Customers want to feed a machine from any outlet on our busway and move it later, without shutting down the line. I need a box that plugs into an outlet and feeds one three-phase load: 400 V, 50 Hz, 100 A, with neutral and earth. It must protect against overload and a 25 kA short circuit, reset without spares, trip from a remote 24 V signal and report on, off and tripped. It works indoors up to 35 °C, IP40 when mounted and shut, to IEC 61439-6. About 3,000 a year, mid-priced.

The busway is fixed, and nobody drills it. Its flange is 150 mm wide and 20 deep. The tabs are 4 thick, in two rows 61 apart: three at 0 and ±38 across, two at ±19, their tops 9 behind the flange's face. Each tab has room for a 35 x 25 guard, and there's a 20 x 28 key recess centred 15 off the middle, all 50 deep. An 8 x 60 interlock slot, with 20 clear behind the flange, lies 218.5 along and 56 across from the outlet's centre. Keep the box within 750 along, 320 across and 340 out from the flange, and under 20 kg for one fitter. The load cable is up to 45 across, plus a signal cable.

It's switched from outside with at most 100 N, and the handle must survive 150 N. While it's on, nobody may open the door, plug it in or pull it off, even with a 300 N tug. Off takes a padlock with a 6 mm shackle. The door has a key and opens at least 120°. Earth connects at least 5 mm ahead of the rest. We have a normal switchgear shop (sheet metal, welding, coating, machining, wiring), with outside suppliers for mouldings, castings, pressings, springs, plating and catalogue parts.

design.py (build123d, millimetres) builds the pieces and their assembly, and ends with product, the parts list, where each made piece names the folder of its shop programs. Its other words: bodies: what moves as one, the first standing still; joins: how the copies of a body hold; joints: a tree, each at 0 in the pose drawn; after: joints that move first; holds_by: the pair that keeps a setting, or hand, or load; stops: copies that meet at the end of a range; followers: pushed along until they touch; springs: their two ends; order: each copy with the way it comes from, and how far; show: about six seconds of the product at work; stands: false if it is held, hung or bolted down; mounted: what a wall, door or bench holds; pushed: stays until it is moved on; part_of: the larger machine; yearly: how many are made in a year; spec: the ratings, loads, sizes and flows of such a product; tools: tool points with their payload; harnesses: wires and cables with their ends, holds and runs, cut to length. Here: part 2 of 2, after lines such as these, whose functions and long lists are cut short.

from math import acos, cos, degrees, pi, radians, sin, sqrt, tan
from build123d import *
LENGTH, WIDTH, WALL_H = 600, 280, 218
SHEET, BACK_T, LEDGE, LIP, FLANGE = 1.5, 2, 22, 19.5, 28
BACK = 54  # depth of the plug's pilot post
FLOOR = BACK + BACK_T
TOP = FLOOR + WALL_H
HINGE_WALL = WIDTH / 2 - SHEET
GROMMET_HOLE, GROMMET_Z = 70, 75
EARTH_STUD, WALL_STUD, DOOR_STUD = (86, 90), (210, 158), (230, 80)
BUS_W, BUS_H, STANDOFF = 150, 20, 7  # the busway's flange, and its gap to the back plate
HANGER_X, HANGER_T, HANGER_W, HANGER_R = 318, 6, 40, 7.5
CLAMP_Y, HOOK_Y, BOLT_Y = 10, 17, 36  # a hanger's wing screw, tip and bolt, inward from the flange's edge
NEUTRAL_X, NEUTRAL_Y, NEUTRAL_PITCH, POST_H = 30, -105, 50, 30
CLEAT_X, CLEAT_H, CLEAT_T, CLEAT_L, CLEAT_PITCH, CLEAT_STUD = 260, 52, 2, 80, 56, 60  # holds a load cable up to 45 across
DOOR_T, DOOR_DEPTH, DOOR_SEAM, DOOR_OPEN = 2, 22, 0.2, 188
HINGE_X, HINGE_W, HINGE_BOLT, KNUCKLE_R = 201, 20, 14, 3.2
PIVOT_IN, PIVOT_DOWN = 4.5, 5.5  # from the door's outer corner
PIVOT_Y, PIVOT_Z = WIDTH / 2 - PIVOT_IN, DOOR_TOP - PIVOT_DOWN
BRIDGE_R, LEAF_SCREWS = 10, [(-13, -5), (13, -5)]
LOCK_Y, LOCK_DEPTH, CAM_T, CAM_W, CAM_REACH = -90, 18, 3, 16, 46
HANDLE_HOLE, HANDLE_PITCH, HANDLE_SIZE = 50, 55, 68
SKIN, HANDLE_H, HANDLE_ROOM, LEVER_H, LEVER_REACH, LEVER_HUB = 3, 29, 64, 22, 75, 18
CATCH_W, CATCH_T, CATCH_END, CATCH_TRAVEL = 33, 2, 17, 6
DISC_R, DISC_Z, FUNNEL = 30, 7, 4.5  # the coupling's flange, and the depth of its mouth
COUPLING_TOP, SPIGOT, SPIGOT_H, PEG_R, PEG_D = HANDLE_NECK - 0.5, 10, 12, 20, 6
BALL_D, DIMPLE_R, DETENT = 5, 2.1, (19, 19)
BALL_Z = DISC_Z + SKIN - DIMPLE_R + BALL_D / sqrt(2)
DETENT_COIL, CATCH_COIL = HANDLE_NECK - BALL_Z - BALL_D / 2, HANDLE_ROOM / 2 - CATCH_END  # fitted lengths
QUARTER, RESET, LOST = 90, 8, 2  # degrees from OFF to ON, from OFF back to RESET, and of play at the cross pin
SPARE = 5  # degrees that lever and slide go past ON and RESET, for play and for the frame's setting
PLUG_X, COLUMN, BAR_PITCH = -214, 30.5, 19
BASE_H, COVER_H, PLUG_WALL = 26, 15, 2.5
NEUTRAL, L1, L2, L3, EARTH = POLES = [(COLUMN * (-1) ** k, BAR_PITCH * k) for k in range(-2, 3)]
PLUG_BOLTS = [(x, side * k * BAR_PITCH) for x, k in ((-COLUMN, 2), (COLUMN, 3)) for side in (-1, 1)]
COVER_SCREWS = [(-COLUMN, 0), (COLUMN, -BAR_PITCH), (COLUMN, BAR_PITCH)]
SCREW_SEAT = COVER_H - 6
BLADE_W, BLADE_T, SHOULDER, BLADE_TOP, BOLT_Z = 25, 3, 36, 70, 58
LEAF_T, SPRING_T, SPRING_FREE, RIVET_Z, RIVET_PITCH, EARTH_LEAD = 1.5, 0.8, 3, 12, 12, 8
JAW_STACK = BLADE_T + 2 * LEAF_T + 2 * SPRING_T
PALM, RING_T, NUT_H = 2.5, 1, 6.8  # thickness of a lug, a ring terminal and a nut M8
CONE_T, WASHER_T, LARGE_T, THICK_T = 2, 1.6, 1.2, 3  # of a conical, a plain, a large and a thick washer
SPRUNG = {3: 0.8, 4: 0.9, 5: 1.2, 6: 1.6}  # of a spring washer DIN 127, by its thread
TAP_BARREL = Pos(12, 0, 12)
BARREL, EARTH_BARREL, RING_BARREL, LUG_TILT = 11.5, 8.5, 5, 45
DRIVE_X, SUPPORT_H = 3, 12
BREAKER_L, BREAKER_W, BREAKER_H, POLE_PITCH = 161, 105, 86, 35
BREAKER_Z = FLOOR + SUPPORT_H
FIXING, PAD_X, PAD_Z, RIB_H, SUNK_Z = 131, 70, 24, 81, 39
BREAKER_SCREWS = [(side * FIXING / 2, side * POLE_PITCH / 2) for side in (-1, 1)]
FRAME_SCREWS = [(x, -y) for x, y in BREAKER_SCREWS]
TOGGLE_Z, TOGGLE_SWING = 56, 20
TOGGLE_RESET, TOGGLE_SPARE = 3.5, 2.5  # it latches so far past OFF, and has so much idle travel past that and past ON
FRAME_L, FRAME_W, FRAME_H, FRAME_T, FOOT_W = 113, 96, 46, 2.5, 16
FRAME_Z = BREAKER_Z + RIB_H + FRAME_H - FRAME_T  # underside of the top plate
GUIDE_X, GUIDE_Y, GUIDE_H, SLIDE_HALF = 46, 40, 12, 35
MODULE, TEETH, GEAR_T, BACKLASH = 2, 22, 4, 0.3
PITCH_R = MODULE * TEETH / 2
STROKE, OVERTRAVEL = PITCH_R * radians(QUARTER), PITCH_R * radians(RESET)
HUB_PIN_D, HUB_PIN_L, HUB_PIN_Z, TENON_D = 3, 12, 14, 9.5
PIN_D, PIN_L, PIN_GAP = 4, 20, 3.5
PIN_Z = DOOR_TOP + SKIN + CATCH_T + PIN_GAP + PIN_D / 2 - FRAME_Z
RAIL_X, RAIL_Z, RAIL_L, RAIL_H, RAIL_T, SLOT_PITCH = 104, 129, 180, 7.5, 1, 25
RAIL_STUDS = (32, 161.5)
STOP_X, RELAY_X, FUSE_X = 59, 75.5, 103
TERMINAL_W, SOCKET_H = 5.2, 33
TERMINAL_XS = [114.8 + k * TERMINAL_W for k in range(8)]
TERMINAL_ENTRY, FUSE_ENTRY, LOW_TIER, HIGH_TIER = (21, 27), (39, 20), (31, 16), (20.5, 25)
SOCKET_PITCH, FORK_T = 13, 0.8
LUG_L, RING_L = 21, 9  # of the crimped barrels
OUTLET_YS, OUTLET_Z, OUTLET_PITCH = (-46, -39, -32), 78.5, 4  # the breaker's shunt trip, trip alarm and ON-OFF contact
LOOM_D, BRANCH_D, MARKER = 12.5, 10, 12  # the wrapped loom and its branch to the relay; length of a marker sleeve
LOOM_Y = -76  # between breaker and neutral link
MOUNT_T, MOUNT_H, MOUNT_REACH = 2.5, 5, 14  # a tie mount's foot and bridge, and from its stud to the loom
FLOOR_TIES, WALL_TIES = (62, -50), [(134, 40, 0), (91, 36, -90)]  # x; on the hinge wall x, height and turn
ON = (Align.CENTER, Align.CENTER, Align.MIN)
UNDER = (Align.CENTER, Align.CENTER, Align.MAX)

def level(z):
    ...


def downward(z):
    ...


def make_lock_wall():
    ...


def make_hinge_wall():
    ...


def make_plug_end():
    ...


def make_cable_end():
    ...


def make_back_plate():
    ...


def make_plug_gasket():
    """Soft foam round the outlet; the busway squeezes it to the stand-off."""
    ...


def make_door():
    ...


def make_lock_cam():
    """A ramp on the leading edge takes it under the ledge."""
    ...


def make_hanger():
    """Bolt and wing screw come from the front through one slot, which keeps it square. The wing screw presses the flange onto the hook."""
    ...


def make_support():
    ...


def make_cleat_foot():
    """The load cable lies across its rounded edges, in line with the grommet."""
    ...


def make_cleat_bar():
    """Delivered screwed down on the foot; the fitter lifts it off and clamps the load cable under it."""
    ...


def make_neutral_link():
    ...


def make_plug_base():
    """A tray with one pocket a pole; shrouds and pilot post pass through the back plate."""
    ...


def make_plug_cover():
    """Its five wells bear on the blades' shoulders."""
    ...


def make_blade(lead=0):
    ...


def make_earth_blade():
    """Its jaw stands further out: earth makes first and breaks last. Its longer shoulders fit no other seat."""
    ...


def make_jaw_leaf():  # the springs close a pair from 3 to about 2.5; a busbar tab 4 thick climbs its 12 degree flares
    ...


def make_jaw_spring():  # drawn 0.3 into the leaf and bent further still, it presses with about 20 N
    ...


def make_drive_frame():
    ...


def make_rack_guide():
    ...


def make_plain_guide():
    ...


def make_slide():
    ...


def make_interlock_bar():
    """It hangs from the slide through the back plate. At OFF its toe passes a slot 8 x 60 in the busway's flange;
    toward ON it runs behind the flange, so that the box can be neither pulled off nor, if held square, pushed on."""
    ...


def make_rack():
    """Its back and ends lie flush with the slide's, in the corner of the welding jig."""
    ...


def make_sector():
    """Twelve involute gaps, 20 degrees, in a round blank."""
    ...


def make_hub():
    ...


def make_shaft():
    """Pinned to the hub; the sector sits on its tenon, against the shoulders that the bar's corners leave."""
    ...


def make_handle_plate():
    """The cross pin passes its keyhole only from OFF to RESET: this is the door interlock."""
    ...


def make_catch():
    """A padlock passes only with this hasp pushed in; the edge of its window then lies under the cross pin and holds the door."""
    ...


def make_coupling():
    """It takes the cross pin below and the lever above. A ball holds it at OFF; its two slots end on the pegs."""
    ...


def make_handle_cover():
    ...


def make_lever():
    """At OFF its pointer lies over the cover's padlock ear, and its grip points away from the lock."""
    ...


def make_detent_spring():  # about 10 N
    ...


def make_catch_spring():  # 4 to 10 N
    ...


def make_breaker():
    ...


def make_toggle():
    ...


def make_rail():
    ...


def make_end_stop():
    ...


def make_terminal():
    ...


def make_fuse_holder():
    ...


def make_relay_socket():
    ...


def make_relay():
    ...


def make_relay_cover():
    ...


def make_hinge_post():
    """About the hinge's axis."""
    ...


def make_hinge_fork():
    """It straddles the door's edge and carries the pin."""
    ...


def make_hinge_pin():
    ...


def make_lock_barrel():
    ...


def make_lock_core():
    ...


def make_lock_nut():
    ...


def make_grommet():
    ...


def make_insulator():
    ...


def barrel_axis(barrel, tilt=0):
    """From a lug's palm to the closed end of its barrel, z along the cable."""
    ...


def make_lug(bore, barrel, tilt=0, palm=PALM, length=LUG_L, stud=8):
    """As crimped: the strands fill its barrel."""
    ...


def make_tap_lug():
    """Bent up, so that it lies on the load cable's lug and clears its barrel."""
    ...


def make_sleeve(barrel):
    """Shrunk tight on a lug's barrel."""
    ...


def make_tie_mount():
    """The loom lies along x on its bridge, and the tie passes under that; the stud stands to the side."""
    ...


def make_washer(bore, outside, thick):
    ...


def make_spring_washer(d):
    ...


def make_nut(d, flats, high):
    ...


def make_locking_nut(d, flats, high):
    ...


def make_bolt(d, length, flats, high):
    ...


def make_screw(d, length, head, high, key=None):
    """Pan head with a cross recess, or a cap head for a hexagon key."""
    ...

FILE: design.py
def make_pin(d, length):
    with BuildPart() as p:
        Cylinder(d / 2, length, align=ON)
    return p.part


def make_wing_screw():
    with BuildPart() as p:
        Cylinder(6 / 2, 16, align=UNDER)
        Cone(6, 5, 7, align=ON)
        with BuildSketch(Plane.YZ):
            SlotCenterPoint((6, 7), (9, 9), 8)
            mirror(about=Plane.YZ)
        extrude(amount=1.25, both=True)
    return p.part


def make_clinch_nut():
    with BuildPart() as p:
        Cylinder(7.9 / 2, 2, align=ON)
        Cylinder(5.4 / 2, 0.9, align=UNDER)
        Hole(4 / 2)
    return p.part


def make_rivet():
    with BuildPart() as p:
        Cylinder(4 / 2, JAW_STACK, align=UNDER)
        with Locations(level(0), downward(-JAW_STACK)):
            Cone(3.5, 1.5, 2.4, align=ON)
    return p.part


def make_ball():
    with BuildPart() as p:
        Sphere(BALL_D / 2)
    return p.part


# Places
FLIP = Rot(180, 0, 0)
PIVOT = Pos(0, PIVOT_Y, PIVOT_Z)
SWING = PIVOT * Rot(-DOOR_OPEN, 0, 0)
DOOR = SWING * Pos(0, -PIVOT_Y, PIVOT_DOWN)
HANDLE, LOCK = DOOR * Pos(DRIVE_X, 0), DOOR * Pos(0, LOCK_Y)
PLUG, BREAKER, DRIVE = Pos(PLUG_X, 0, FLOOR), Pos(DRIVE_X, 0, BREAKER_Z), Pos(DRIVE_X, 0, FRAME_Z)
RAIL = Pos(0, HINGE_WALL, FLOOR + RAIL_Z) * Rot(90, 0, 0)
HINGES = [Pos(-HINGE_X, 0), Pos(HINGE_X, 0)]
HANGERS = [Rot(0, 0, turn) * Pos(x, -BUS_W / 2, BACK) for turn in (0, 180) for x in (-HANGER_X, HANGER_X)]
POSTS = [Pos(NEUTRAL_X + side * NEUTRAL_PITCH / 2, NEUTRAL_Y, FLOOR) for side in (-1, 1)]
JAWS = [PLUG * Pos(*pole, RIVET_Z - EARTH_LEAD * (pole == EARTH)) for pole in POLES]
PADS = [BREAKER * Pos(x, k * POLE_PITCH, PAD_Z) * Rot(0, 0, 180) for x in (-PAD_X, PAD_X) for k in (-1, 0, 1)]
HANDLE_SCREWS = [HANDLE * place * Pos(0, 0, -DOOR_T) * FLIP for place in GridLocations(HANDLE_PITCH, HANDLE_PITCH, 2, 2)]
DETENT_SEAT = HANDLE * Pos(*DETENT, BALL_Z + BALL_D / 2)
CATCH_SEAT = HANDLE * Pos(0, CATCH_END, SKIN + CATCH_T / 2) * Rot(-90, 0, 0)
MAIN_STUD = Pos(*EARTH_STUD, FLOOR) * Rot(0, 0, 160)
STUDS = [Pos(WALL_STUD[0], HINGE_WALL, FLOOR + WALL_STUD[1]) * Rot(90, 0, 110), DOOR * Pos(*DOOR_STUD, -DOOR_T) * Rot(180, 0, -130)]
# On the main stud only brass lies between the busway's earth lug and the load's, which has a nut of its own
MAIN_EARTH = MAIN_STUD * Pos(0, 0, CONE_T + PALM)
LOAD_EARTH = MAIN_EARTH * Pos(0, 0, WASHER_T + NUT_H)
LINK = Pos(NEUTRAL_X, NEUTRAL_Y, FLOOR + POST_H)
CLEAT_SEATS = [Pos(CLEAT_X, side * CLEAT_PITCH / 2, FLOOR + CLEAT_H) for side in (-1, 1)]
PLUG_SEATS = [PLUG * Pos(x, y, BASE_H + SCREW_SEAT) for x, y in PLUG_BOLTS]
BREAKER_SEATS = [BREAKER * Pos(x, y, SUNK_Z) for x, y in BREAKER_SCREWS]
FRAME_SEATS = [BREAKER * Pos(x, y, RIB_H + FRAME_T) for x, y in FRAME_SCREWS]
LEAF_SEATS = [place * SWING * Pos(x, y, PIVOT_DOWN) for place in HINGES for x, y in LEAF_SCREWS]
POST_SEATS = [place * Pos(0, WIDTH / 2 - HINGE_BOLT, TOP - SHEET) * FLIP for place in HINGES]
CAM_SEAT = LOCK * Pos(0, 0, -LOCK_DEPTH - CAM_T) * FLIP
# Lugs on the blades N, L1, L2, L3 and PE: the side that each lies on, and how steeply it rises
SIDES, RISES = (-1, -1, 1, 1, 1), (-10, 50, -8, 40, 30)
TABS = [PLUG * Pos(x, y + side * BLADE_T / 2, BOLT_Z) * Rot(0, -rise, 0) * Rot(-90 * side, 0, 0) for (x, y), side, rise in zip(POLES, SIDES, RISES)]
HEADS, NUTS = zip(*[(tab * Pos(0, 0, PALM + CONE_T), tab * Pos(0, 0, -BLADE_T - WASHER_T) * FLIP)[::side] for tab, side in zip(TABS, SIDES)])
LUGS = [*TABS[:4], POSTS[0] * Pos(0, 0, POST_H + BLADE_T) * Rot(0, 0, 180), *PADS[:3]]
EARTH_LUGS = [TABS[4], MAIN_STUD * Pos(0, 0, CONE_T)]
# Ring terminals: both ends of the door's braid, then supply and return of the shunt trip
RINGS = [*[stud * Pos(0, 0, WASHER_T) for stud in STUDS], PADS[3] * Rot(0, 0, 180), LINK * Pos(0, 0, BLADE_T) * Rot(0, 0, 90)]
ANGLED = (0, 3)  # the lugs on the blades N and L3 lead outward
BARRELS = [lug * barrel_axis(BARREL, LUG_TILT * (k in ANGLED)) for k, lug in enumerate(LUGS)]
EARTH_BARRELS = [lug * barrel_axis(EARTH_BARREL, LUG_TILT) for lug in EARTH_LUGS]
MOUNTS = [*[Pos(x, LOOM_Y, FLOOR) for x in FLOOR_TIES], *[Pos(x, HINGE_WALL, FLOOR + z) * Rot(90, 0, -turn) for x, z, turn in WALL_TIES]]
RING_BARRELS = [ring * (TAP_BARREL if ring is RINGS[2] else barrel_axis(RING_BARREL)) for ring in RINGS]


if __name__ == "__main__":
    blade, leaf, spring, rivet, hanger = make_blade(), make_jaw_leaf(), make_jaw_spring(), make_rivet(), make_hanger()
    post, fork, terminal, insulator, clinch = make_hinge_post(), make_hinge_fork(), make_terminal(), make_insulator(), make_clinch_nut()
    lug, sleeve, washer = make_lug(8.2, BARREL), make_sleeve(BARREL), make_washer(8.4, 16, WASHER_T)
    cone, nut, bolt = make_washer(8.4, 18, CONE_T), make_nut(8, 13, NUT_H), make_bolt(8, 16, 13, 5.3)
    assembly = Compound(children=[
        Pos(0, 0, BACK) * make_back_plate(),  # Back plate-1
        Pos(0, -WIDTH / 2, FLOOR) * make_lock_wall(),  # Lock wall-1
        Pos(0, WIDTH / 2, FLOOR) * Rot(0, 0, 180) * make_hinge_wall(),  # Hinge wall-1
        Pos(-LENGTH / 2, 0, FLOOR) * Rot(0, 0, -90) * make_plug_end(),  # Plug end wall-1
        Pos(LENGTH / 2, 0, FLOOR) * Rot(0, 0, 90) * make_cable_end(),  # Cable end wall-1
        Pos(DRIVE_X, 0, FLOOR) * make_support(),  # Breaker support-1
        Pos((LENGTH - SHEET) / 2, 0, FLOOR + GROMMET_Z) * Rot(0, 90, 0) * make_grommet(),  # Grommet-1
        *[place * hanger for place in HANGERS],  # Hanger
        *[place * Pos(0, BOLT_Y, BACK_T) * make_washer(6.4, 17, THICK_T) for place in HANGERS],  # Hanger washer
        *[place * Pos(0, BOLT_Y, BACK_T + THICK_T) * make_spring_washer(6) for place in HANGERS],  # Spring washer M6
        *[place * Pos(0, BOLT_Y, BACK_T + THICK_T + SPRUNG[6]) * make_bolt(6, 12, 10, 4) for place in HANGERS],  # Hanger bolt
        *[place * Pos(0, CLAMP_Y, 16 - STANDOFF) * make_wing_screw() for place in HANGERS],  # Clamp screw
        Pos(CLEAT_X, 0, FLOOR) * make_cleat_foot(),  # Cleat foot-1
        *[seat * make_pin(6, CLEAT_STUD) for seat in CLEAT_SEATS],  # Cleat stud
        Pos(CLEAT_X, 0, FLOOR + CLEAT_H) * make_cleat_bar(),  # Cleat bar-1
        *[seat * Pos(0, 0, CLEAT_T) * make_spring_washer(6) for seat in CLEAT_SEATS],  # Spring washer M6
        *[seat * Pos(0, 0, CLEAT_T + SPRUNG[6]) * make_nut(6, 10, 5.2) for seat in CLEAT_SEATS],  # Cleat nut
        Pos(PLUG_X, 0, BACK) * make_plug_gasket(),  # Plug gasket-1
        *[PLUG * Pos(x, y, -BACK_T) * FLIP * clinch for x, y in PLUG_BOLTS],  # Clinch nut
        *[BREAKER * Pos(x, y, -SHEET) * FLIP * clinch for x, y in BREAKER_SCREWS],  # Clinch nut

        PLUG * make_plug_base(),  # Plug base-1
        PLUG * Pos(0, 0, BASE_H) * make_plug_cover(),  # Plug cover-1
        *[PLUG * Pos(*pole) * blade for pole in POLES[:4]],  # Terminal blade
        PLUG * Pos(*EARTH) * make_earth_blade(),  # Earth blade-1
        *[jaw * Rot(0, 0, turn) * leaf for jaw in JAWS for turn in (0, 180)],  # Jaw leaf
        *[jaw * Rot(0, 0, turn) * spring for jaw in JAWS for turn in (0, 180)],  # Jaw spring
        *[jaw * Pos(side * RIVET_PITCH / 2, JAW_STACK / 2) * Rot(-90, 0, 0) * rivet for jaw in JAWS for side in (-1, 1)],  # Rivet
        *[seat * make_spring_washer(4) for seat in PLUG_SEATS + BREAKER_SEATS + FRAME_SEATS],  # Spring washer M4
        *[seat * Pos(0, 0, SPRUNG[4]) * make_screw(4, 40, 8, 3.1) for seat in PLUG_SEATS],  # Plug screw
        *[PLUG * Pos(x, y, BASE_H + SCREW_SEAT) * make_screw(4.2, 22, 8, 3.5) for x, y in COVER_SCREWS],  # Cover screw
        *[tab * Pos(0, 0, -BLADE_T) * FLIP * washer for tab in TABS],  # Blade washer
        *[place * make_bolt(8, 20, 13, 5.3) for place in HEADS],  # Blade bolt
        *[place * nut for place in NUTS],  # Blade nut

        *[place * lug for k, place in enumerate(LUGS) if k not in ANGLED],  # Lug
        *[LUGS[k] * make_lug(8.2, BARREL, LUG_TILT) for k in ANGLED],  # Angled lug
        *[place * make_lug(5.5, EARTH_BARREL, LUG_TILT) for place in EARTH_LUGS],  # Earth lug
        *[place * make_lug(3.4, RING_BARREL, palm=RING_T, length=RING_L) for place in RINGS[:2]],  # Braid lug
        RINGS[2] * make_tap_lug(),  # Tap lug-1
        RINGS[3] * make_lug(3.4, RING_BARREL, palm=RING_T, length=RING_L, stud=4),  # Control lug-1
        *[place * sleeve for place in BARRELS[0::4]],  # Blue sleeve
        *[place * sleeve for place in BARRELS[1::4]],  # Yellow sleeve
        *[place * sleeve for place in BARRELS[2::4]],  # Green sleeve
        *[place * sleeve for place in BARRELS[3::4]],  # Red sleeve
        *[place * make_sleeve(EARTH_BARREL) for place in EARTH_BARRELS],  # Black sleeve
        *[place * Pos(0, 0, PALM) * cone for place in LUGS + EARTH_LUGS[:1]],  # Conical washer
        MAIN_STUD * cone,  # Conical washer-10
        *[place * Pos(0, 0, RING_T) * cone for place in RINGS[:3]],  # Conical washer
        *[place * cone for place in [*PADS[4:], POSTS[1] * Pos(0, 0, POST_H + BLADE_T), LOAD_EARTH * Pos(0, 0, WASHER_T)]],  # Conical washer
        MAIN_STUD * make_pin(8, 30),  # Main earth stud-1
        *[place * make_pin(8, 20) for place in STUDS],  # Earth stud
        *[place * washer for place in (MAIN_EARTH, *STUDS, LOAD_EARTH)],  # Earth washer
        MAIN_EARTH * Pos(0, 0, WASHER_T) * nut,  # Earth nut-1
        *[ring * Pos(0, 0, RING_T + CONE_T) * nut for ring in RINGS[:2]],  # Earth nut
        LOAD_EARTH * Pos(0, 0, WASHER_T + CONE_T) * nut,  # Earth nut-4
        *[place * make_pin(8, 10) for place in POSTS],  # Insulator stud
        *[place * insulator for place in POSTS],  # Insulator
        LINK * make_neutral_link(),  # Neutral link-1
        *[place * Pos(0, 0, POST_H + BLADE_T + palm + CONE_T) * bolt for place, palm in zip(POSTS, (PALM, 0))],  # Neutral bolt
        LINK * FLIP * clinch,  # Clinch nut-7
        RINGS[3] * Pos(0, 0, RING_T) * make_spring_washer(4),  # Spring washer M4-9
        RINGS[3] * Pos(0, 0, RING_T + SPRUNG[4]) * make_screw(4, 10, 8, 3.1),  # Return screw-1
        *[place * Pos(0, MOUNT_REACH) * make_pin(5, 12) for place in MOUNTS],  # Mount stud
        *[place * make_tie_mount() for place in MOUNTS],  # Tie mount
        *[place * Pos(0, MOUNT_REACH, MOUNT_T) * make_locking_nut(5, 8, 4.7) for place in MOUNTS],  # Mount nut

        BREAKER * make_breaker(),  # Breaker-1
        BREAKER * Pos(0, 0, TOGGLE_Z) * Rot(0, TOGGLE_SWING, 0) * make_toggle(),  # Toggle-1
        *[pad * Pos(0, 0, CONE_T + palm) * make_screw(8, 16, 13, 8, key=6)
          for pad, palm in zip(PADS, (PALM, PALM, PALM, RING_T, 0, 0))],  # Pole screw
        *[seat * Pos(0, 0, SPRUNG[4]) * make_screw(4, 45, 8, 3.1) for seat in BREAKER_SEATS],  # Breaker screw
        *[seat * Pos(0, 0, SPRUNG[4]) * make_screw(4, 10, 8, 3.1) for seat in FRAME_SEATS],  # Frame screw
        DRIVE * make_drive_frame(),  # Drive frame-1
        DRIVE * Pos(0, -GUIDE_Y) * make_rack_guide(),  # Rack guide-1
        DRIVE * Pos(0, GUIDE_Y) * Rot(0, 0, 180) * make_plain_guide(),  # Plain guide-1
        *[DRIVE * Pos(i * GUIDE_X, j * GUIDE_Y, FRAME_T) * make_screw(3.9, 13, 7.4, 3.2)
          for i, j in ((-1, -1), (0, -1), (1, -1), (-1, 1), (1, 1))],  # Guide screw
        DRIVE * Pos(STROKE / 2, 0) * make_slide(),  # Slide-1
        DRIVE * Pos(STROKE / 2, 0) * make_rack(),  # Rack-1
        DRIVE * Pos(STROKE / 2, 0) * make_interlock_bar(),  # Interlock bar-1
        DRIVE * make_sector(),  # Gear sector-1
        DRIVE * make_shaft(),  # Shaft-1
        DRIVE * Pos(0, 0, FRAME_T) * make_hub(),  # Hub-1
        DRIVE * Pos(-HUB_PIN_L / 2, 0, FRAME_T + HUB_PIN_Z) * Rot(0, 90, 0) * make_washer(1.8, HUB_PIN_D, HUB_PIN_L),  # Hub pin-1
        DRIVE * Pos(0, PIN_L / 2, PIN_Z) * Rot(90, 0, 0) * make_washer(2.4, PIN_D, PIN_L),  # Cross pin-1

        RAIL * Pos(RAIL_X, 0) * make_rail(),  # DIN rail-1
        *[RAIL * Pos(x, 0) * make_pin(5, 12) for x in RAIL_STUDS],  # Rail stud
        *[RAIL * Pos(x, 0, RAIL_T) * make_spring_washer(5) for x in RAIL_STUDS],  # Spring washer M5
        *[RAIL * Pos(x, 0, RAIL_T + SPRUNG[5]) * make_nut(5, 8, 4.7) for x in RAIL_STUDS],  # Rail nut
        RAIL * Pos(STOP_X, 0) * make_end_stop(),  # End stop-1
        RAIL * Pos(RELAY_X, 0) * make_relay_socket(),  # Relay socket-1
        RAIL * Pos(RELAY_X, 0, SOCKET_H) * make_relay(),  # Relay-1
        RAIL * Pos(RELAY_X, 0, SOCKET_H) * make_relay_cover(),  # Relay cover-1
        RAIL * Pos(FUSE_X, 0) * make_fuse_holder(),  # Fuse holder-1
        *[RAIL * Pos(x, 0) * terminal for x in TERMINAL_XS],  # Control terminal

        DOOR * make_door(),  # Door-1
        *[place * PIVOT * post for place in HINGES],  # Hinge post
        *[place * SWING * fork for place in HINGES],  # Hinge fork
        *[place * SWING * make_hinge_pin() for place in HINGES],  # Hinge pin
        *[seat * make_washer(5.3, 15, LARGE_T) for seat in [*POST_SEATS, CAM_SEAT]],  # Large washer
        *[seat * Pos(0, 0, LARGE_T) * make_spring_washer(5) for seat in [*POST_SEATS, CAM_SEAT]],  # Spring washer M5
        *[seat * Pos(0, 0, LARGE_T + SPRUNG[5]) * make_bolt(5, 10, 8, 3.5) for seat in POST_SEATS],  # Hinge bolt
        *[seat * make_spring_washer(3) for seat in LEAF_SEATS],  # Spring washer M3
        *[seat * Pos(0, 0, SPRUNG[3]) * make_screw(3, 8, 5.6, 2.4) for seat in LEAF_SEATS],  # Hinge screw
        LOCK * make_lock_barrel(),  # Lock barrel-1
        LOCK * make_lock_core(),  # Lock core-1
        LOCK * Pos(0, 0, -DOOR_T) * FLIP * make_lock_nut(),  # Lock nut-1
        LOCK * make_lock_cam(),  # Lock cam-1
        CAM_SEAT * Pos(0, 0, LARGE_T + SPRUNG[5]) * make_screw(5, 10, 9.5, 3.7),  # Cam screw-1
        HANDLE * make_handle_plate(),  # Handle plate-1
        HANDLE * make_coupling(),  # Coupling-1
        HANDLE * make_catch(),  # Padlock catch-1
        CATCH_SEAT * make_catch_spring(),  # Catch spring-1
        HANDLE * Pos(*DETENT, BALL_Z) * make_ball(),  # Detent ball-1
        DETENT_SEAT * make_detent_spring(),  # Detent spring-1
        HANDLE * make_handle_cover(),  # Handle cover-1
        HANDLE * make_lever(),  # Lever-1
        HANDLE * Pos(0, 0, COUPLING_TOP - SKIN) * FLIP * make_screw(3.9, 25, 7.4, 3.2),  # Lever screw-1
        *[place * make_screw(3.9, 16, 7.4, 3.2) for place in HANDLE_SCREWS],  # Handle screw
    ])


def at(place, x=0, y=0, z=0):
    return list((place * Pos(x, y, z)).position)


def way(place, x=0, y=0, z=0):
    return list((place * Pos(x, y, z)).position - place.position)


def copies(name, last, first=1):
    return [f"{name}-{k}" for k in range(first, last + 1)]


def made(folder, material, finish, **more):
    return {"folder": folder, "material": material, "finish": finish, **more}


def bought(name, material, finish, *threads, **more):
    return {"bought": name, "material": material, "finish": finish, "threads": list(threads), **more}


def thread(d, pitch, start, end, male=False, x=0, y=0):
    return {"male": male, "d": d, "pitch": pitch, "from": [x, y, start], "to": [x, y, end]}


def put(names, source=(0, 0, 1), travel=40):
    return {"put": [names] if isinstance(names, str) else names, "from": list(source), "travel": travel}


def bring(names, *moves):
    return {"put": names, "path": moves}


def group(name, first, *steps):
    return {"group": name, "steps": [{"put": [first]}, *steps]}


def over(x, y, height):
    """A point above the back plate."""
    return [x, y, FLOOR + height]


def run(*via, **more):
    """Ends and holds in turn; between them the free length, and the points above the back plate where the fitter leads it."""
    return {"via": [over(*v) if isinstance(v, tuple) else v for v in via], **more}


def breakout(point, along):
    return {"at": over(*point), "along": along}


def crimped(on, lug, barrel, length=LUG_L, stud=8):
    return {"on": on, "drawn": lug, "by": f"ring M{stud}", "at": at(barrel, z=length), "out": way(barrel, z=1)}


def rail_end(on, x, entry, side, by="ferrule"):
    """side: 1 toward the door, -1 toward the back plate."""
    return {"on": on, "by": by, "at": at(RAIL, x, side * entry[0], entry[1]), "out": [0, 0, side]}


def marker(end):
    """Where the white marker sleeve behind a ferrule or fork ends."""
    barrel, rise = (5, 0) if end["by"] == "ferrule" else (11, 2.3)
    return {"at": list(Vector(end["at"]) + Vector(end["out"]) * (barrel + MARKER) + Vector(FRONT) * rise), "along": end["out"]}


def accessory(y, *pins):
    middle = BREAKER * Pos(-BREAKER_W / 2, y, OUTLET_Z)
    return {"on": "Breaker-1", "by": "spring", "at": at(middle), "out": [-1, 0, 0], "row": UP,
            "pins": {pin: at(middle, z=(k - (len(pins) - 1) / 2) * OUTLET_PITCH) for k, pin in enumerate(pins)}}


def tie(k, d=LOOM_D):
    return {"tie": f"Tie mount-{k + 1}", "at": at(MOUNTS[k], z=MOUNT_H + d / 2), "along": way(MOUNTS[k], x=1)}


def power_cable(net, blade, unit, lugs, length, points, size="35 mm2 flex XLPE black", amps=100):
    """From a blade of the plug, with a crimped and sleeved lug at each end."""
    ends = {name: crimped(on, LUG_NAMES[k], (BARRELS + EARTH_BARRELS)[k]) for name, on, k in zip(("plug", "unit"), (BLADES[blade], unit), lugs)}
    return {"name": f"{net} cable", "after": f"@lug {lugs[1]}", "ends": ends,
            "runs": [run("plug", length, *points, "unit")], "wires": [[net, "plug.1", "unit.1", size, amps]]}


def jaw_steps(k):
    pair = (2 * k + 1, (0, 1, 0)), (2 * k + 2, (0, -1, 0))
    return [group(f"jaw {k}", BLADES[k], *[put(f"Jaw {strip}-{n}", side) for strip in ("leaf", "spring") for n, side in pair],
                  put([f"Rivet-{n}" for n, _ in pair], (0, 1, 0))), put(f"@jaw {k}", travel=80)]


def sleeved(k):
    return group(f"lug {k}", LUG_NAMES[k], put(SLEEVES[k], way((BARRELS + EARTH_BARRELS)[k], z=1)))


def cable_steps(k, near, far):
    """Both lugs are crimped and sleeved on the bench; the cable is laid in, and bolted to blade k first."""
    side = (0, SIDES[k], 0)
    return [sleeved(near), sleeved(far), put(f"@lug {near}", side, 10), put(f"@lug {far}", travel=60),
            put(f"Conical washer-{near + 1}", side, 10), put(f"Blade washer-{k + 1}", (0, -SIDES[k], 0), 10),
            put(f"Blade bolt-{k + 1}", (0, 1, 0), 20.2), put(f"Blade nut-{k + 1}", (0, -1, 0), 12)]


PAINT, ZINC, STEEL, NYLON, COPPER = "#c9cbd6 paint", "zinc steel", "steel DC01", "PA6-GF30 V0", "copper ETP"
MILD, STRONG, STAINLESS = "mild steel S235", "structural steel S355", "stainless steel 304"
SPRING_STEEL, YELLOW_ZINC = "stainless spring steel 301", "#b9a85a zinc steel"
MCCB = "current-limiting moulded case circuit breaker 3P 400 V 100 A 25 kA with 230 V shunt trip and auxiliary contacts, 27 W lost"
HINGE, CAM_LOCK, RELAY = "cabinet hinge 32 mm with pull pin", "quarter-turn cam lock 22 mm", "plug-in relay 8 blade, coil 24 V 0.9 W"
WALLS = ["Lock wall-1", "Hinge wall-1", "Plug end wall-1", "Cable end wall-1"]
BLADES = [*copies("Terminal blade", 4), "Earth blade-1"]
SLEEVES = [f"{colour} sleeve-{k}" for k in (1, 2) for colour in ("Blue", "Yellow", "Green", "Red")] + copies("Black sleeve", 2)
LUG_NAMES = ["Angled lug-1", "Lug-1", "Lug-2", "Angled lug-2", *copies("Lug", 6, 3), *copies("Earth lug", 2)]
DEVICES = ["End stop-1", "Relay socket-1", "Fuse holder-1", *copies("Control terminal", 8)]
UP, DOWN, FRONT, OUTSIDE, INSIDE = (0, 0, 1), (0, 0, -1), (0, -1, 0), way(DOOR, z=1), way(DOOR, z=-1)
LASH = degrees(BACKLASH / 2 / PITCH_R)
HANDLE_RANGE, SHAFT_RANGE = [[-RESET - SPARE - play, QUARTER + SPARE + play] for play in (LOST, LASH)]
SLIDE_RANGE = [PITCH_R * radians(turn) for turn in (-RESET - SPARE, QUARTER + SPARE)]

# Control circuit: load pole T1, fuse F1, contact of relay K1, shunt trip MX, neutral link. 24 V from outside works K1 through
# terminals X1 and X2; the breaker's ON-OFF contact OF and trip alarm SD go to X3 to X8
CONTROL = "1.5 mm2 flex 600 V black"  # also for 24 V, which shares the loom
TAP_WIRE = "2.5 mm2 silicone 600 V black"  # ahead of the fuse, so short, heat-proof and wrapped (IEC 61439-1, 8.6.4)
SIGNALS = [("TRIP+", "K1_A1.1", 0.04), ("TRIP-", "K1_A2.1", 0.04), ("OF11", "OF.11", 6), ("OF12", "OF.12", 6), ("OF14", "OF.14", 6),
           ("SD91", "SD.91", 6), ("SD92", "SD.92", 6), ("SD94", "SD.94", 6)]
RAIL_ENDS = {  # one wire a clamp; the terminals' entries toward the door stay free for the fitter
    "F1_1": rail_end("Fuse holder-1", FUSE_X, FUSE_ENTRY, -1), "F1_2": rail_end("Fuse holder-1", FUSE_X, FUSE_ENTRY, 1),
    **{f"K1_{pin}": rail_end("Relay socket-1", RELAY_X + column * SOCKET_PITCH / 2, tier, side, "fork M3") | {"row": FRONT}
       for pin, column, tier, side in (("A1", -1, LOW_TIER, -1), ("A2", 1, LOW_TIER, -1), ("11", 1, HIGH_TIER, -1), ("14", 1, HIGH_TIER, 1))},
    **{f"X{k}": rail_end(f"Control terminal-{k}", x, TERMINAL_ENTRY, -1) for k, x in enumerate(TERMINAL_XS, 1)},
}

product = {
    "name": "Busway tap-off plug-in box",
    "yearly": 3000,
    "pieces": {
        "Back plate": made("back_plate", STEEL, PAINT),
        "Lock wall": made("lock_wall", STEEL, PAINT),
        "Hinge wall": made("hinge_wall", STEEL, PAINT),
        "Plug end wall": made("plug_end", STEEL, PAINT),
        "Cable end wall": made("cable_end", STEEL, PAINT),
        "Breaker support": made("support", STEEL, PAINT),
        "Cleat foot": made("cleat_foot", STEEL, PAINT),
        "Cleat bar": made("cleat_bar", MILD, ZINC),
        "Door": made("door", STEEL, PAINT),
        "Hanger": made("hanger", MILD, ZINC, threads=[thread(6, 1, 0, -HANGER_T, y=y) for y in (CLAMP_Y, BOLT_Y)]),
        "Plug gasket": made("plug_gasket", "foam", "black foam"),
        "Lock cam": made("lock_cam", MILD, ZINC),
        "Plug base": made("plug_base", "BMC", "#dcdad6 plastic"),
        "Plug cover": made("plug_cover", "BMC", "#dcdad6 plastic"),
        "Terminal blade": made("blade", COPPER, "silver"),
        "Earth blade": made("earth_blade", COPPER, "silver"),
        "Jaw leaf": made("jaw_leaf", COPPER, "silver"),
        "Jaw spring": made("jaw_spring", SPRING_STEEL, "stainless steel", flexible=True),
        "Neutral link": made("neutral_link", COPPER, "tin"),
        "Drive frame": made("drive_frame", MILD, ZINC),
        "Rack guide": made("rack_guide", NYLON, "black plastic"),
        "Plain guide": made("plain_guide", NYLON, "black plastic"),
        "Slide": made("slide", MILD, ZINC),
        "Rack": made("rack", STRONG, ZINC),
        "Interlock bar": made("interlock_bar", MILD, ZINC),
        "Gear sector": made("sector", STRONG, ZINC),
        "Shaft": made("shaft", STRONG, ZINC),
        "Hub": made("hub", "zinc", "chrome"),
        "Handle plate": made("handle_plate", NYLON, "#c4c1d6 plastic"),
        "Coupling": made("coupling", "zinc", "zinc"),
        "Padlock catch": made("catch", MILD, ZINC),
        "Catch spring": made("catch_spring", STAINLESS, "stainless steel"),
        "Detent spring": made("detent_spring", STAINLESS, "stainless steel"),
        "Handle cover": made("handle_cover", NYLON, "#c4c1d6 plastic"),
        "Lever": made("lever", NYLON, "black plastic"),

        "Breaker": bought(MCCB, "BMC", "#2b3036 plastic", *[thread(8, 1.25, PAD_Z, PAD_Z - 18, x=x, y=k * POLE_PITCH)
                                                            for x in (-PAD_X, PAD_X) for k in (-1, 0, 1)],
                          *[thread(4, 0.7, RIB_H, RIB_H - 12, x=x, y=y) for x, y in FRAME_SCREWS], grams=2050),
        "Toggle": bought(MCCB, NYLON, "black plastic", grams=10),
        "DIN rail": bought("slotted DIN rail IEC 60715 TH 35-7.5, 180 long", "steel", YELLOW_ZINC),
        "Relay": bought(RELAY, "copper", "copper", grams=30),
        "Relay cover": bought(RELAY, "PC V0", "clear", grams=5),
        "Relay socket": bought("relay socket 8 blade for DIN rail, 250 V 10 A", NYLON, "black plastic", grams=45),
        "Fuse holder": bought("DIN rail fuse holder with fuse 10x38, 500 V 2 A", NYLON, "white plastic", grams=60),
        "Control terminal": bought("DIN rail terminal block 2.5 mm2, 500 V 24 A", "PA6 V0", "#9aa3a8 plastic", grams=8),
        "End stop": bought("DIN rail end stop 9.5 mm", "PA6 V0", "#9aa3b4 plastic", grams=9),
        "Insulator": bought("standoff insulator M8 x 30, 660 V", "BMC", "#8c2a22 plastic", thread(8, 1.25, 0, 11.5), thread(8, 1.25, POST_H, POST_H - 11.5)),
        "Grommet": bought("blind grommet for a 70 mm hole", "rubber EPDM", "black rubber"),
        "Hinge post": bought(HINGE, "zinc", "black paint", thread(5, 0.8, TOP - PIVOT_Z, TOP - PIVOT_Z + 7.5, y=PIVOT_IN - HINGE_BOLT)),
        "Hinge fork": bought(HINGE, "zinc", "black paint", *[thread(3, 0.5, PIVOT_DOWN - DOOR_T, PIVOT_DOWN - DOOR_T - 6, x=x, y=y) for x, y in LEAF_SCREWS]),
        "Hinge pin": bought(HINGE, "steel", ZINC),
        "Lock barrel": bought(CAM_LOCK, "zinc", "chrome", thread(22, 1.5, 0, 0.2 - LOCK_DEPTH, male=True)),
        "Lock core": bought(CAM_LOCK, "zinc", "chrome", thread(5, 0.8, -LOCK_DEPTH - CAM_T, 11 - LOCK_DEPTH - CAM_T)),
        "Lock nut": bought("flanged panel nut M22x1.5", "steel", ZINC, thread(22, 1.5, 0, 5)),
        "Clamp screw": bought("wing screw M6x16 with locking patch", "steel", ZINC, thread(6, 1, 0, -16, male=True)),
        "Hanger washer": bought("thick washer DIN 7349 M6", "steel", ZINC),
        "Large washer": bought("large washer ISO 7093 M5", "steel", ZINC),
        **{f"Spring washer M{d}": bought(f"spring washer DIN 127 M{d}", "spring steel", ZINC) for d in SPRUNG},
        "Cross pin": bought("spring pin ISO 8752 4x20", "spring steel", ZINC),
        "Hub pin": bought("spring pin ISO 8752 3x12", "spring steel", ZINC),
        "Lug": bought("tube cable lug 35 mm2 M8", "copper", "tin"),
        "Angled lug": bought("tube cable lug 35 mm2 M8, angled 45 degrees", "copper", "tin"),
        "Earth lug": bought("tube cable lug 16 mm2 M8, angled 45 degrees", "copper", "tin"),
        "Braid lug": bought("ring terminal 4 mm2 M8", "brass", "brass"),
        "Control lug": bought("insulated ring terminal 1.5 mm2 M4", "copper", "tin"),
        "Tap lug": bought("insulated ring terminal 2.5 mm2 M8, angled 90 degrees", "copper", "tin"),
        "Tie mount": bought("cable tie mount with a hole for M5, for ties 4.8 wide", "PA6 V0", "black plastic"),
        **{f"{name} sleeve": bought(f"heat-shrink sleeve, {name.lower()}", "TPE", f"{colour} plastic")
           for name, colour in (("Blue", "#24508c"), ("Yellow", "#b8923c"), ("Green", "#14604f"), ("Red", "#a83232"), ("Black", "black"))},
        "Conical washer": bought("conical washer DIN 6796 M8", "steel", YELLOW_ZINC),

        **{name: bought(f"flangeless weld stud M{d}x{length}", STAINLESS, "stainless steel", thread(d, pitch, 0, length, male=True))
           for name, d, pitch, length in (("Main earth stud", 8, 1.25, 30), ("Earth stud", 8, 1.25, 20),
                                          ("Insulator stud", 8, 1.25, 10), ("Rail stud", 5, 0.8, 12), ("Mount stud", 5, 0.8, 12),
                                          ("Cleat stud", 6, 1, CLEAT_STUD))},
        "Earth nut": {"bought": "ISO4032 M8", "material": "brass", "finish": "brass"},
        "Earth washer": {"bought": "ISO7089 M8", "material": "brass", "finish": "brass"},
        **{name: {"bought": size, "finish": YELLOW_ZINC} for name, size in {
            "Blade bolt": "ISO4017 M8x20", "Blade nut": "ISO4032 M8", "Blade washer": "ISO7089 M8", "Neutral bolt": "ISO4017 M8x16",
            "Plug screw": "ISO7045 M4x40", "Cover screw": "TAPPING 4.2x22"}.items()},
        **{name: {"bought": size} for name, size in {
            "Hanger bolt": "ISO4017 M6x12", "Clinch nut": "CLINCH M4", "Rivet": f"RIVET 4x{JAW_STACK:g}", "Pole screw": "ISO4762 M8x16",
            "Breaker screw": "ISO7045 M4x45", "Frame screw": "ISO7045 M4x10", "Guide screw": "TAPPING 3.9x13",
            "Rail nut": "ISO4032 M5", "Hinge bolt": "ISO4017 M5x10", "Hinge screw": "ISO7045 M3x8", "Cam screw": "ISO7045 M5x10",
            "Detent ball": f"BALL {BALL_D}", "Lever screw": "TAPPING 3.9x25", "Handle screw": "TAPPING 3.9x16",
            "Return screw": "ISO7045 M4x10", "Mount nut": "ISO7040 M5", "Cleat nut": "ISO4032 M6"}.items()},
    },
    "bodies": {
        "case": ["Back plate-1"],
        "door": ["Door-1", *copies("Hinge fork", 2), *copies("Hinge pin", 2), *copies("Hinge screw", 4), *copies("Spring washer M3", 4),
                 "Lock barrel-1", "Lock nut-1", "Handle plate-1", "Handle cover-1", *copies("Handle screw", 4), "Catch spring-1", "Detent spring-1",
                 "Earth stud-2", "Braid lug-2", "Earth washer-3", "Conical washer-12", "Earth nut-3"],
        "cam": ["Lock core-1", "Lock cam-1", "Large washer-3", "Spring washer M5-5", "Cam screw-1"],
        "handle": ["Coupling-1", "Lever-1", "Lever screw-1"],
        "catch": ["Padlock catch-1"],
        "ball": ["Detent ball-1"],
        "shaft": ["Shaft-1", "Gear sector-1", "Hub-1", "Hub pin-1", "Cross pin-1"],
        "slide": ["Slide-1", "Rack-1", "Interlock bar-1"],
        "toggle": ["Toggle-1"],
    },
    "joins": [
        *[[name, "Back plate-1", "weld"] for name in (*WALLS, "Breaker support-1", "Cleat foot-1")],
        *[[stud, "Cleat foot-1", "weld"] for stud in copies("Cleat stud", 2)],
        *[[end, side, "weld"] for end in WALLS[2:] for side in WALLS[:2]],  # TIG seams, which also fill the reliefs
        *[[stud, "Back plate-1", "weld"] for stud in ("Main earth stud-1", *copies("Insulator stud", 2), *copies("Mount stud", 2))],  # stud welds
        *[[stud, "Hinge wall-1", "weld"] for stud in ("Earth stud-1", *copies("Rail stud", 2), *copies("Mount stud", 4, 3))],
        ["Earth stud-2", "Door-1", "weld"],
        ["Rack-1", "Slide-1", "weld"], ["Interlock bar-1", "Slide-1", "weld"], ["Gear sector-1", "Shaft-1", "weld"],  # TIG, from below, in jigs
        ["Cross pin-1", "Shaft-1", "press"], ["Hub pin-1", "Shaft-1", "press"], ["Hub pin-1", "Hub-1", "press"],
        ["Plug gasket-1", "Back plate-1", "glue"],  # self-adhesive
        *[[name, "Back plate-1", "press"] for name in copies("Clinch nut", 4)],
        *[[name, "Breaker support-1", "press"] for name in copies("Clinch nut", 6, 5)], ["Clinch nut-7", "Neutral link-1", "press"],
        *[[sleeve, lug, "press"] for sleeve, lug in zip(SLEEVES, LUG_NAMES)],
        *[[name, "DIN rail-1", "snap"] for name in DEVICES],
        ["Relay-1", "Relay socket-1", "press"],  # plugged into sprung contacts
        ["Grommet-1", "Cable end wall-1", "snap"],
    ],
    "joints": [
        {"name": "door", "type": "hinge", "on": "case", "moves": "door", "at": at(PIVOT), "axis": [1, 0, 0], "range": [0, DOOR_OPEN], "holds_by": "hand"},
        {"name": "lock", "type": "hinge", "on": "door", "moves": "cam", "at": at(LOCK), "axis": OUTSIDE, "range": [0, QUARTER],
         "holds_by": ["Lock core-1", "Lock barrel-1"]},
        {"name": "handle", "type": "hinge", "on": "door", "moves": "handle", "at": at(HANDLE), "axis": INSIDE, "range": HANDLE_RANGE,
         "after": {"door": DOOR_OPEN}, "holds_by": ["Detent ball-1", "Coupling-1"]},
        {"name": "detent", "type": "slide", "on": "door", "moves": "ball", "at": at(DETENT_SEAT), "axis": OUTSIDE,
         "range": [0, DISC_Z + SKIN + BALL_D / 2 - BALL_Z + 0.1]},
        {"name": "catch", "type": "slide", "on": "door", "moves": "catch", "at": at(CATCH_SEAT), "axis": way(DOOR, y=1), "range": [0, CATCH_TRAVEL],
         "after": {"door": DOOR_OPEN}},
        {"name": "shaft", "type": "hinge", "on": "case", "moves": "shaft", "at": at(DRIVE), "axis": DOWN, "range": SHAFT_RANGE},
        {"name": "slide", "type": "slide", "on": "case", "moves": "slide", "at": at(DRIVE), "axis": [-1, 0, 0], "range": SLIDE_RANGE},
        {"name": "toggle", "type": "hinge", "on": "case", "moves": "toggle", "at": at(BREAKER, z=TOGGLE_Z), "axis": [0, -1, 0],
         "range": [-TOGGLE_RESET - TOGGLE_SPARE, 2 * TOGGLE_SWING + TOGGLE_SPARE], "holds_by": ["Toggle-1", "Breaker-1"]},
    ],
    "stops": [
        {"joint": "door", "at": 0, "between": ["Hinge fork-1", "Hinge post-1"]},
        {"joint": "door", "at": DOOR_OPEN, "between": ["Door-1", "Lock wall-1"]},
        *[{"joint": "handle", "at": end, "between": ["Coupling-1", "Handle plate-1"]} for end in HANDLE_RANGE],
        *[{"joint": "slide", "at": end, "between": ["Slide-1", "Rack guide-1"]} for end in SLIDE_RANGE],
        *[{"joint": "catch", "at": end, "between": ["Padlock catch-1", "Handle cover-1"]} for end in (0, CATCH_TRAVEL)],
    ],
    # with the door shut, the lever drives cross pin, gear sector, rack and toggle in turn
    "followers": [{"joint": "shaft", "between": ["Cross pin-1", "Coupling-1"], "pushed": True},
                  {"joint": "slide", "between": ["Rack-1", "Gear sector-1"], "pushed": True},
                  {"joint": "toggle", "between": ["Toggle-1", "Slide-1"], "pushed": True},
                  {"joint": "detent", "between": ["Detent ball-1", "Coupling-1"], "toward": -1}],
    "springs": [{"copy": "Detent spring-1", "from": ["ball", at(DETENT_SEAT)], "to": ["door", at(DETENT_SEAT, z=DETENT_COIL)]},
                {"copy": "Catch spring-1", "from": ["catch", at(CATCH_SEAT)], "to": ["door", at(CATCH_SEAT, z=CATCH_COIL)]}],
    "harnesses": [
        power_cable("N", 0, "Neutral link-1", (0, 4), 137, [(-95, -96, 42)]),
        power_cable("L1", 1, "Breaker-1", (1, 5), 150, [(-188, -18, 98), (-140, -22, 58)]),
        power_cable("L2", 2, "Breaker-1", (2, 6), 51, []),
        power_cable("L3", 3, "Breaker-1", (3, 7), 143, [(-188, 50, 90), (-142, 42, 60)]),
        power_cable("PE", 4, "Main earth stud-1", (8, 9), 260, [(-128, 104, 80), (-72, 122, 78), (5, 114, 54)], "16 mm2 flex XLPE green-yellow", 0),
        {"name": "Door bond", "after": "Braid lug-2",
         "ends": {name: crimped(f"Earth stud-{k + 1}", f"Braid lug-{k + 1}", RING_BARRELS[k], RING_L) for k, name in enumerate(("case", "door"))},
         "runs": [run("case", 175, (198, 102, WALL_H - 8), (195, 98, WALL_H + LIP), at(DOOR, 200, 129, -40), "door")],
         "wires": [["PE", "case.1", "door.1", "4 mm2 flex tinned braid grey"]]},
        {"name": "Control loom", "after": "Tap lug-1",
         "ends": {"tap": crimped("Breaker-1", "Tap lug-1", RING_BARRELS[2], RING_L),
                  "link": crimped("Neutral link-1", "Control lug-1", RING_BARRELS[3], RING_L, stud=4),
                  "MX": accessory(OUTLET_YS[0], "C1", "C2"), "SD": accessory(OUTLET_YS[1], "91", "92", "94"),
                  "OF": accessory(OUTLET_YS[2], "11", "12", "14"), **RAIL_ENDS},
         "holds": {"t1": tie(0), "t2": tie(1), "t3": tie(2), "t4": tie(3, BRANCH_D),
                   "fan": breakout((-86, -46, 72), [0.2, 0.3, 1]), "neutral": breakout((-12, LOOM_Y, MOUNT_H + LOOM_D / 2), [1, 0, 0]),
                   "feed": breakout((97, -24, 8), [0.1, 1, 0]), "fork": breakout((103, 84.5, 10), [0, 1, 0.2]),
                   "relay": breakout((91, 128, 46), [0, -0.1, 1]), "top": breakout((90.5, 131, 168), [0, 0.2, 1]),
                   "comb1": breakout((146, 127, 40), [1, -0.1, 0]), "comb2": breakout((166.5, 124, 40), [1, -0.2, 0]),
                   "tap marker": breakout((98, -36, 70), [1, -0.1, -0.1]), **{f"{name} marker": marker(end) for name, end in RAIL_ENDS.items()}},
         "runs": [run("MX", 44, "fan"), run("SD", 44, "fan"), run("OF", 46, "fan"),
                  # the trunk lies on the back plate, under the load's cables and on the side away from the interlock bar
                  run("fan", 90, (-81, -66, 28), "t2", 38, "neutral", 74, "t1", 71, (87, -64, 9), "feed", 109, "fork",
                      68, (110, 116, 26), "t3", 12, "comb1", 21, "comb2", cover="spiral"),
                  run("link", 62, (21, -67, 28), "neutral"),
                  run("tap", 21, (85, -35, 71), "tap marker", cover="white sleeve", dressed=True),  # it loops round the load's first cable
                  run("tap marker", 137, (118, -39, 66), (130, -46, 56), (129, -60, 42), (116, -68, 31), (99, -63, 24), (93, -46, 18), "feed", dressed=True),
                  run("fork", 60, (96, 117, 17), "t4", 10, "relay", cover="spiral"), run("relay", 124, (90.5, 122, 115), "top"),
                  run("top", 52, (91, 132, 195), (102, 119, 199), "F1_2 marker"), run("top", 52, (90, 131, 186), (83, 114, 189), "K1_14 marker"),
                  run("relay", 33, "F1_1 marker"), run("relay", 46, "K1_11 marker"), run("relay", 33, "K1_A2 marker"),
                  run("relay", 112, (92, 110, 58), (86, 88, 52), (68, 86, 50), (63, 108, 54), "K1_A1 marker"),
                  *[run(f"comb{k // 4 + 1}", 110 + 4 * (k % 4), (x + 46, 113 - k, 43), (x + 24, 93 - k, 52), (x + 2, 104, 72), f"X{k + 1} marker")
                    for k, x in enumerate(TERMINAL_XS)],
                  *[run(f"{name} marker", MARKER, name, cover="white sleeve") for name in RAIL_ENDS]],
         "wires": [["T1", "tap.1", "F1_1.1", TAP_WIRE, 2], ["101", "F1_2.1", "K1_11.1", CONTROL, 2],
                   ["103", "K1_14.1", "MX.C1", CONTROL, 2], ["N", "MX.C2", "link.1", CONTROL, 2],
                   *[[net, f"X{k}.1", pin, CONTROL, amps] for k, (net, pin, amps) in enumerate(SIGNALS, 1)]]},
    ],
    "order": [
        {"put": ["Back plate-1"]},
        put(copies("Clinch nut", 4), DOWN, 10),
        group("support", "Breaker support-1", put(copies("Clinch nut", 6, 5), DOWN)), put("@support"),
        group("cleat", "Cleat foot-1", put(copies("Cleat stud", 2))), put("@cleat"),
        put(["Main earth stud-1", *copies("Insulator stud", 2), *copies("Mount stud", 2)]),
        put("Hinge wall-1"), put(["Earth stud-1", *copies("Rail stud", 2), *copies("Mount stud", 4, 3)], (0, -1, 0)),
        put("Plug end wall-1", (-1, 0, 0)), put("Cable end wall-1", (1, 0, 0)), put("Lock wall-1", (0, -1, 0)),
        put("Grommet-1", (1, 0, 0), 15),  # the first piece after the case is coated
        put(["Plug gasket-1", *copies("Hanger", 4)], DOWN, 20),
        *[put(copies(name, 4)) for name in ("Hanger washer", "Spring washer M6", "Hanger bolt", "Clamp screw")],
        *[step for name in ("Tie mount", "Mount nut") for step in (put(copies(name, 2)), put(copies(name, 4, 3), FRONT))],
        *[put(names, travel=80) for names in ("Cleat bar-1", copies("Spring washer M6", 6, 5), copies("Cleat nut", 2))],

        group("plug", "Plug base-1", *[step for k in range(5) for step in jaw_steps(k)],
              put("Plug cover-1", travel=60), put(copies("Cover screw", 3))),
        put("@plug", travel=300), put(copies("Spring washer M4", 4)), put(copies("Plug screw", 4), travel=60),
        bring(copies("Insulator", 2), (0, 0, 30), (0, 50, 0), (0, 0, 220)),
        group("link", "Neutral link-1", put("Clinch nut-7", DOWN)), put("@link"),
        *cable_steps(0, 0, 4), put(["Conical washer-5", "Conical washer-16"]), put(copies("Neutral bolt", 2)),
        put(["Breaker-1", "Toggle-1"], travel=250), put(copies("Spring washer M4", 6, 5), travel=60), put(copies("Breaker screw", 2), travel=100),
        *cable_steps(2, 2, 6), put("Conical washer-10"), *cable_steps(4, 8, 9),
        *map(put, ("Earth washer-1", "Earth nut-1", "Earth washer-4", "Conical washer-17", "Earth nut-4")),
        *cable_steps(1, 1, 5), *cable_steps(3, 3, 7), put(copies("Conical washer", 8, 6), travel=60), put(copies("Pole screw", 3), travel=80),

        put("DIN rail-1", FRONT), put(copies("Spring washer M5", 2), FRONT), put(copies("Rail nut", 2), FRONT),
        *[bring([name], (0, -22, 0), (0, 0, 170)) for name in DEVICES],
        # the loom comes with its two rings, once the line screws are tight and before the drive covers the breaker
        put(["Tap lug-1", "Control lug-1"], travel=60), put("Spring washer M4-9"), put("Return screw-1"),
        put(copies("Conical washer", 15, 13), travel=60), put(copies("Pole screw", 6, 4), travel=80), put(["Relay-1", "Relay cover-1"], FRONT, 10),

        group("slide", "Slide-1", put("Rack-1"), put("Interlock bar-1", DOWN)), group("spindle", "Shaft-1", put("Gear sector-1", DOWN)),
        group("drive", "Drive frame-1", put("Hub-1"), put("@spindle", DOWN, 130), put("Hub pin-1", (1, 0, 0), 15),
              put("Cross pin-1", (0, 1, 0)), put("@slide", DOWN, 50), put("Rack guide-1", FRONT), put("Plain guide-1", (0, 1, 0)),
              put(copies("Guide screw", 5))),
        bring(["@drive"], way(Rot(0, TOGGLE_SWING, 0), z=15), (0, 0, 150)), put(copies("Spring washer M4", 8, 7)), put(copies("Frame screw", 2), travel=100),

        group("catch", "Padlock catch-1", put("Catch spring-1", way(DOOR, y=1))),
        group("handle", "Handle cover-1", put("Lever-1", OUTSIDE),  # ball and rails are greased
              *[put(name, INSIDE) for name in ("Detent spring-1", "Detent ball-1", "Coupling-1", "Lever screw-1", "@catch", "Handle plate-1")]),
        group("lid", "Door-1", put("Earth stud-2", INSIDE),
              *[put([f"Hinge {name}-{k}" for name in ("post", "fork", "pin")], INSIDE) for k in (1, 2)],
              put(copies("Spring washer M3", 4), OUTSIDE), put(copies("Hinge screw", 4), OUTSIDE), put(["Lock barrel-1", "Lock core-1"], OUTSIDE),
              *[put(name, INSIDE) for name in ("Lock nut-1", "Lock cam-1", "Large washer-3", "Spring washer M5-5", "Cam screw-1")],
              put("@handle", OUTSIDE), put(copies("Handle screw", 4), INSIDE)),
        put("@lid"), *[bring(names, (0, 0, -12), (0, -40, 0), (0, 0, 80))
                       for names in (copies("Large washer", 2), copies("Spring washer M5", 4, 3), copies("Hinge bolt", 2))],
        *[put(f"{name}-{first + k}", side, 25) for name, first in (("Earth washer", 2), ("Braid lug", 1), ("Conical washer", 11), ("Earth nut", 2))
          for k, side in enumerate((FRONT, INSIDE))],
    ],
    "show": [
        {"move": {"shaft": QUARTER}, "seconds": 1}, {"move": {"shaft": 0}, "seconds": 0.8},
        {"move": {"door": DOOR_OPEN}, "seconds": 2}, {"move": {"lock": QUARTER}, "seconds": 0.7},
        {"move": {"catch": CATCH_TRAVEL}, "seconds": 0.3}, {"move": {"catch": 0}, "seconds": 0.2},
        {"move": {"handle": -RESET - 2 * LOST}, "seconds": 0.4}, {"move": {"handle": QUARTER + LOST}, "seconds": 1.5},
    ],
    "stands": False,
    "mounted": copies("Hanger", 4),
    "part_of": "busway",
    "spec": {
        # IP40, shut and mounted, is the target: the lip close under the door and the plug's gasket serve it, but it is missed at the interlock slot
        # until that has its lips; behind the open door the blades are bare and live
        "volts": 400, "amps": 100, "hz": 50, "ka": 25, "bil_kv": 6, "watts_lost": 35, "cooling": "AN", "ip": "IP40", "grams": 17900,
        "mates": [["DIN rail-1", "DIN rail"], ["Relay socket-1", "DIN foot"], ["Fuse holder-1", "DIN foot"], ["Control terminal-1", "DIN foot"],
                  ["Relay-1", "relay 8 blade"], ["Lug-6", "lug M8"], ["Earth lug-2", "lug M8"], ["Main earth stud-1", "stud M8"],
                  ["Jaw leaf-1", "busway tab 4"], ["Hanger-1", "busway flange 150"]],  # the busway maker's own sizes
        # at OFF all four hangers are loosened and slid out, and the whole case is gripped
        "swap": {"pull": [0, 0, 1], "grip": "Back plate-1", "release": "Clamp screw-1", "live": False, "tools": True},
        "work": [{"drive": "handle", "by": "hand", "out": "slide", "travel": STROKE + OVERTRAVEL, "newtons": 100}],
        "loads": [{"joint": "handle", "newtons": 150}],
    },
}
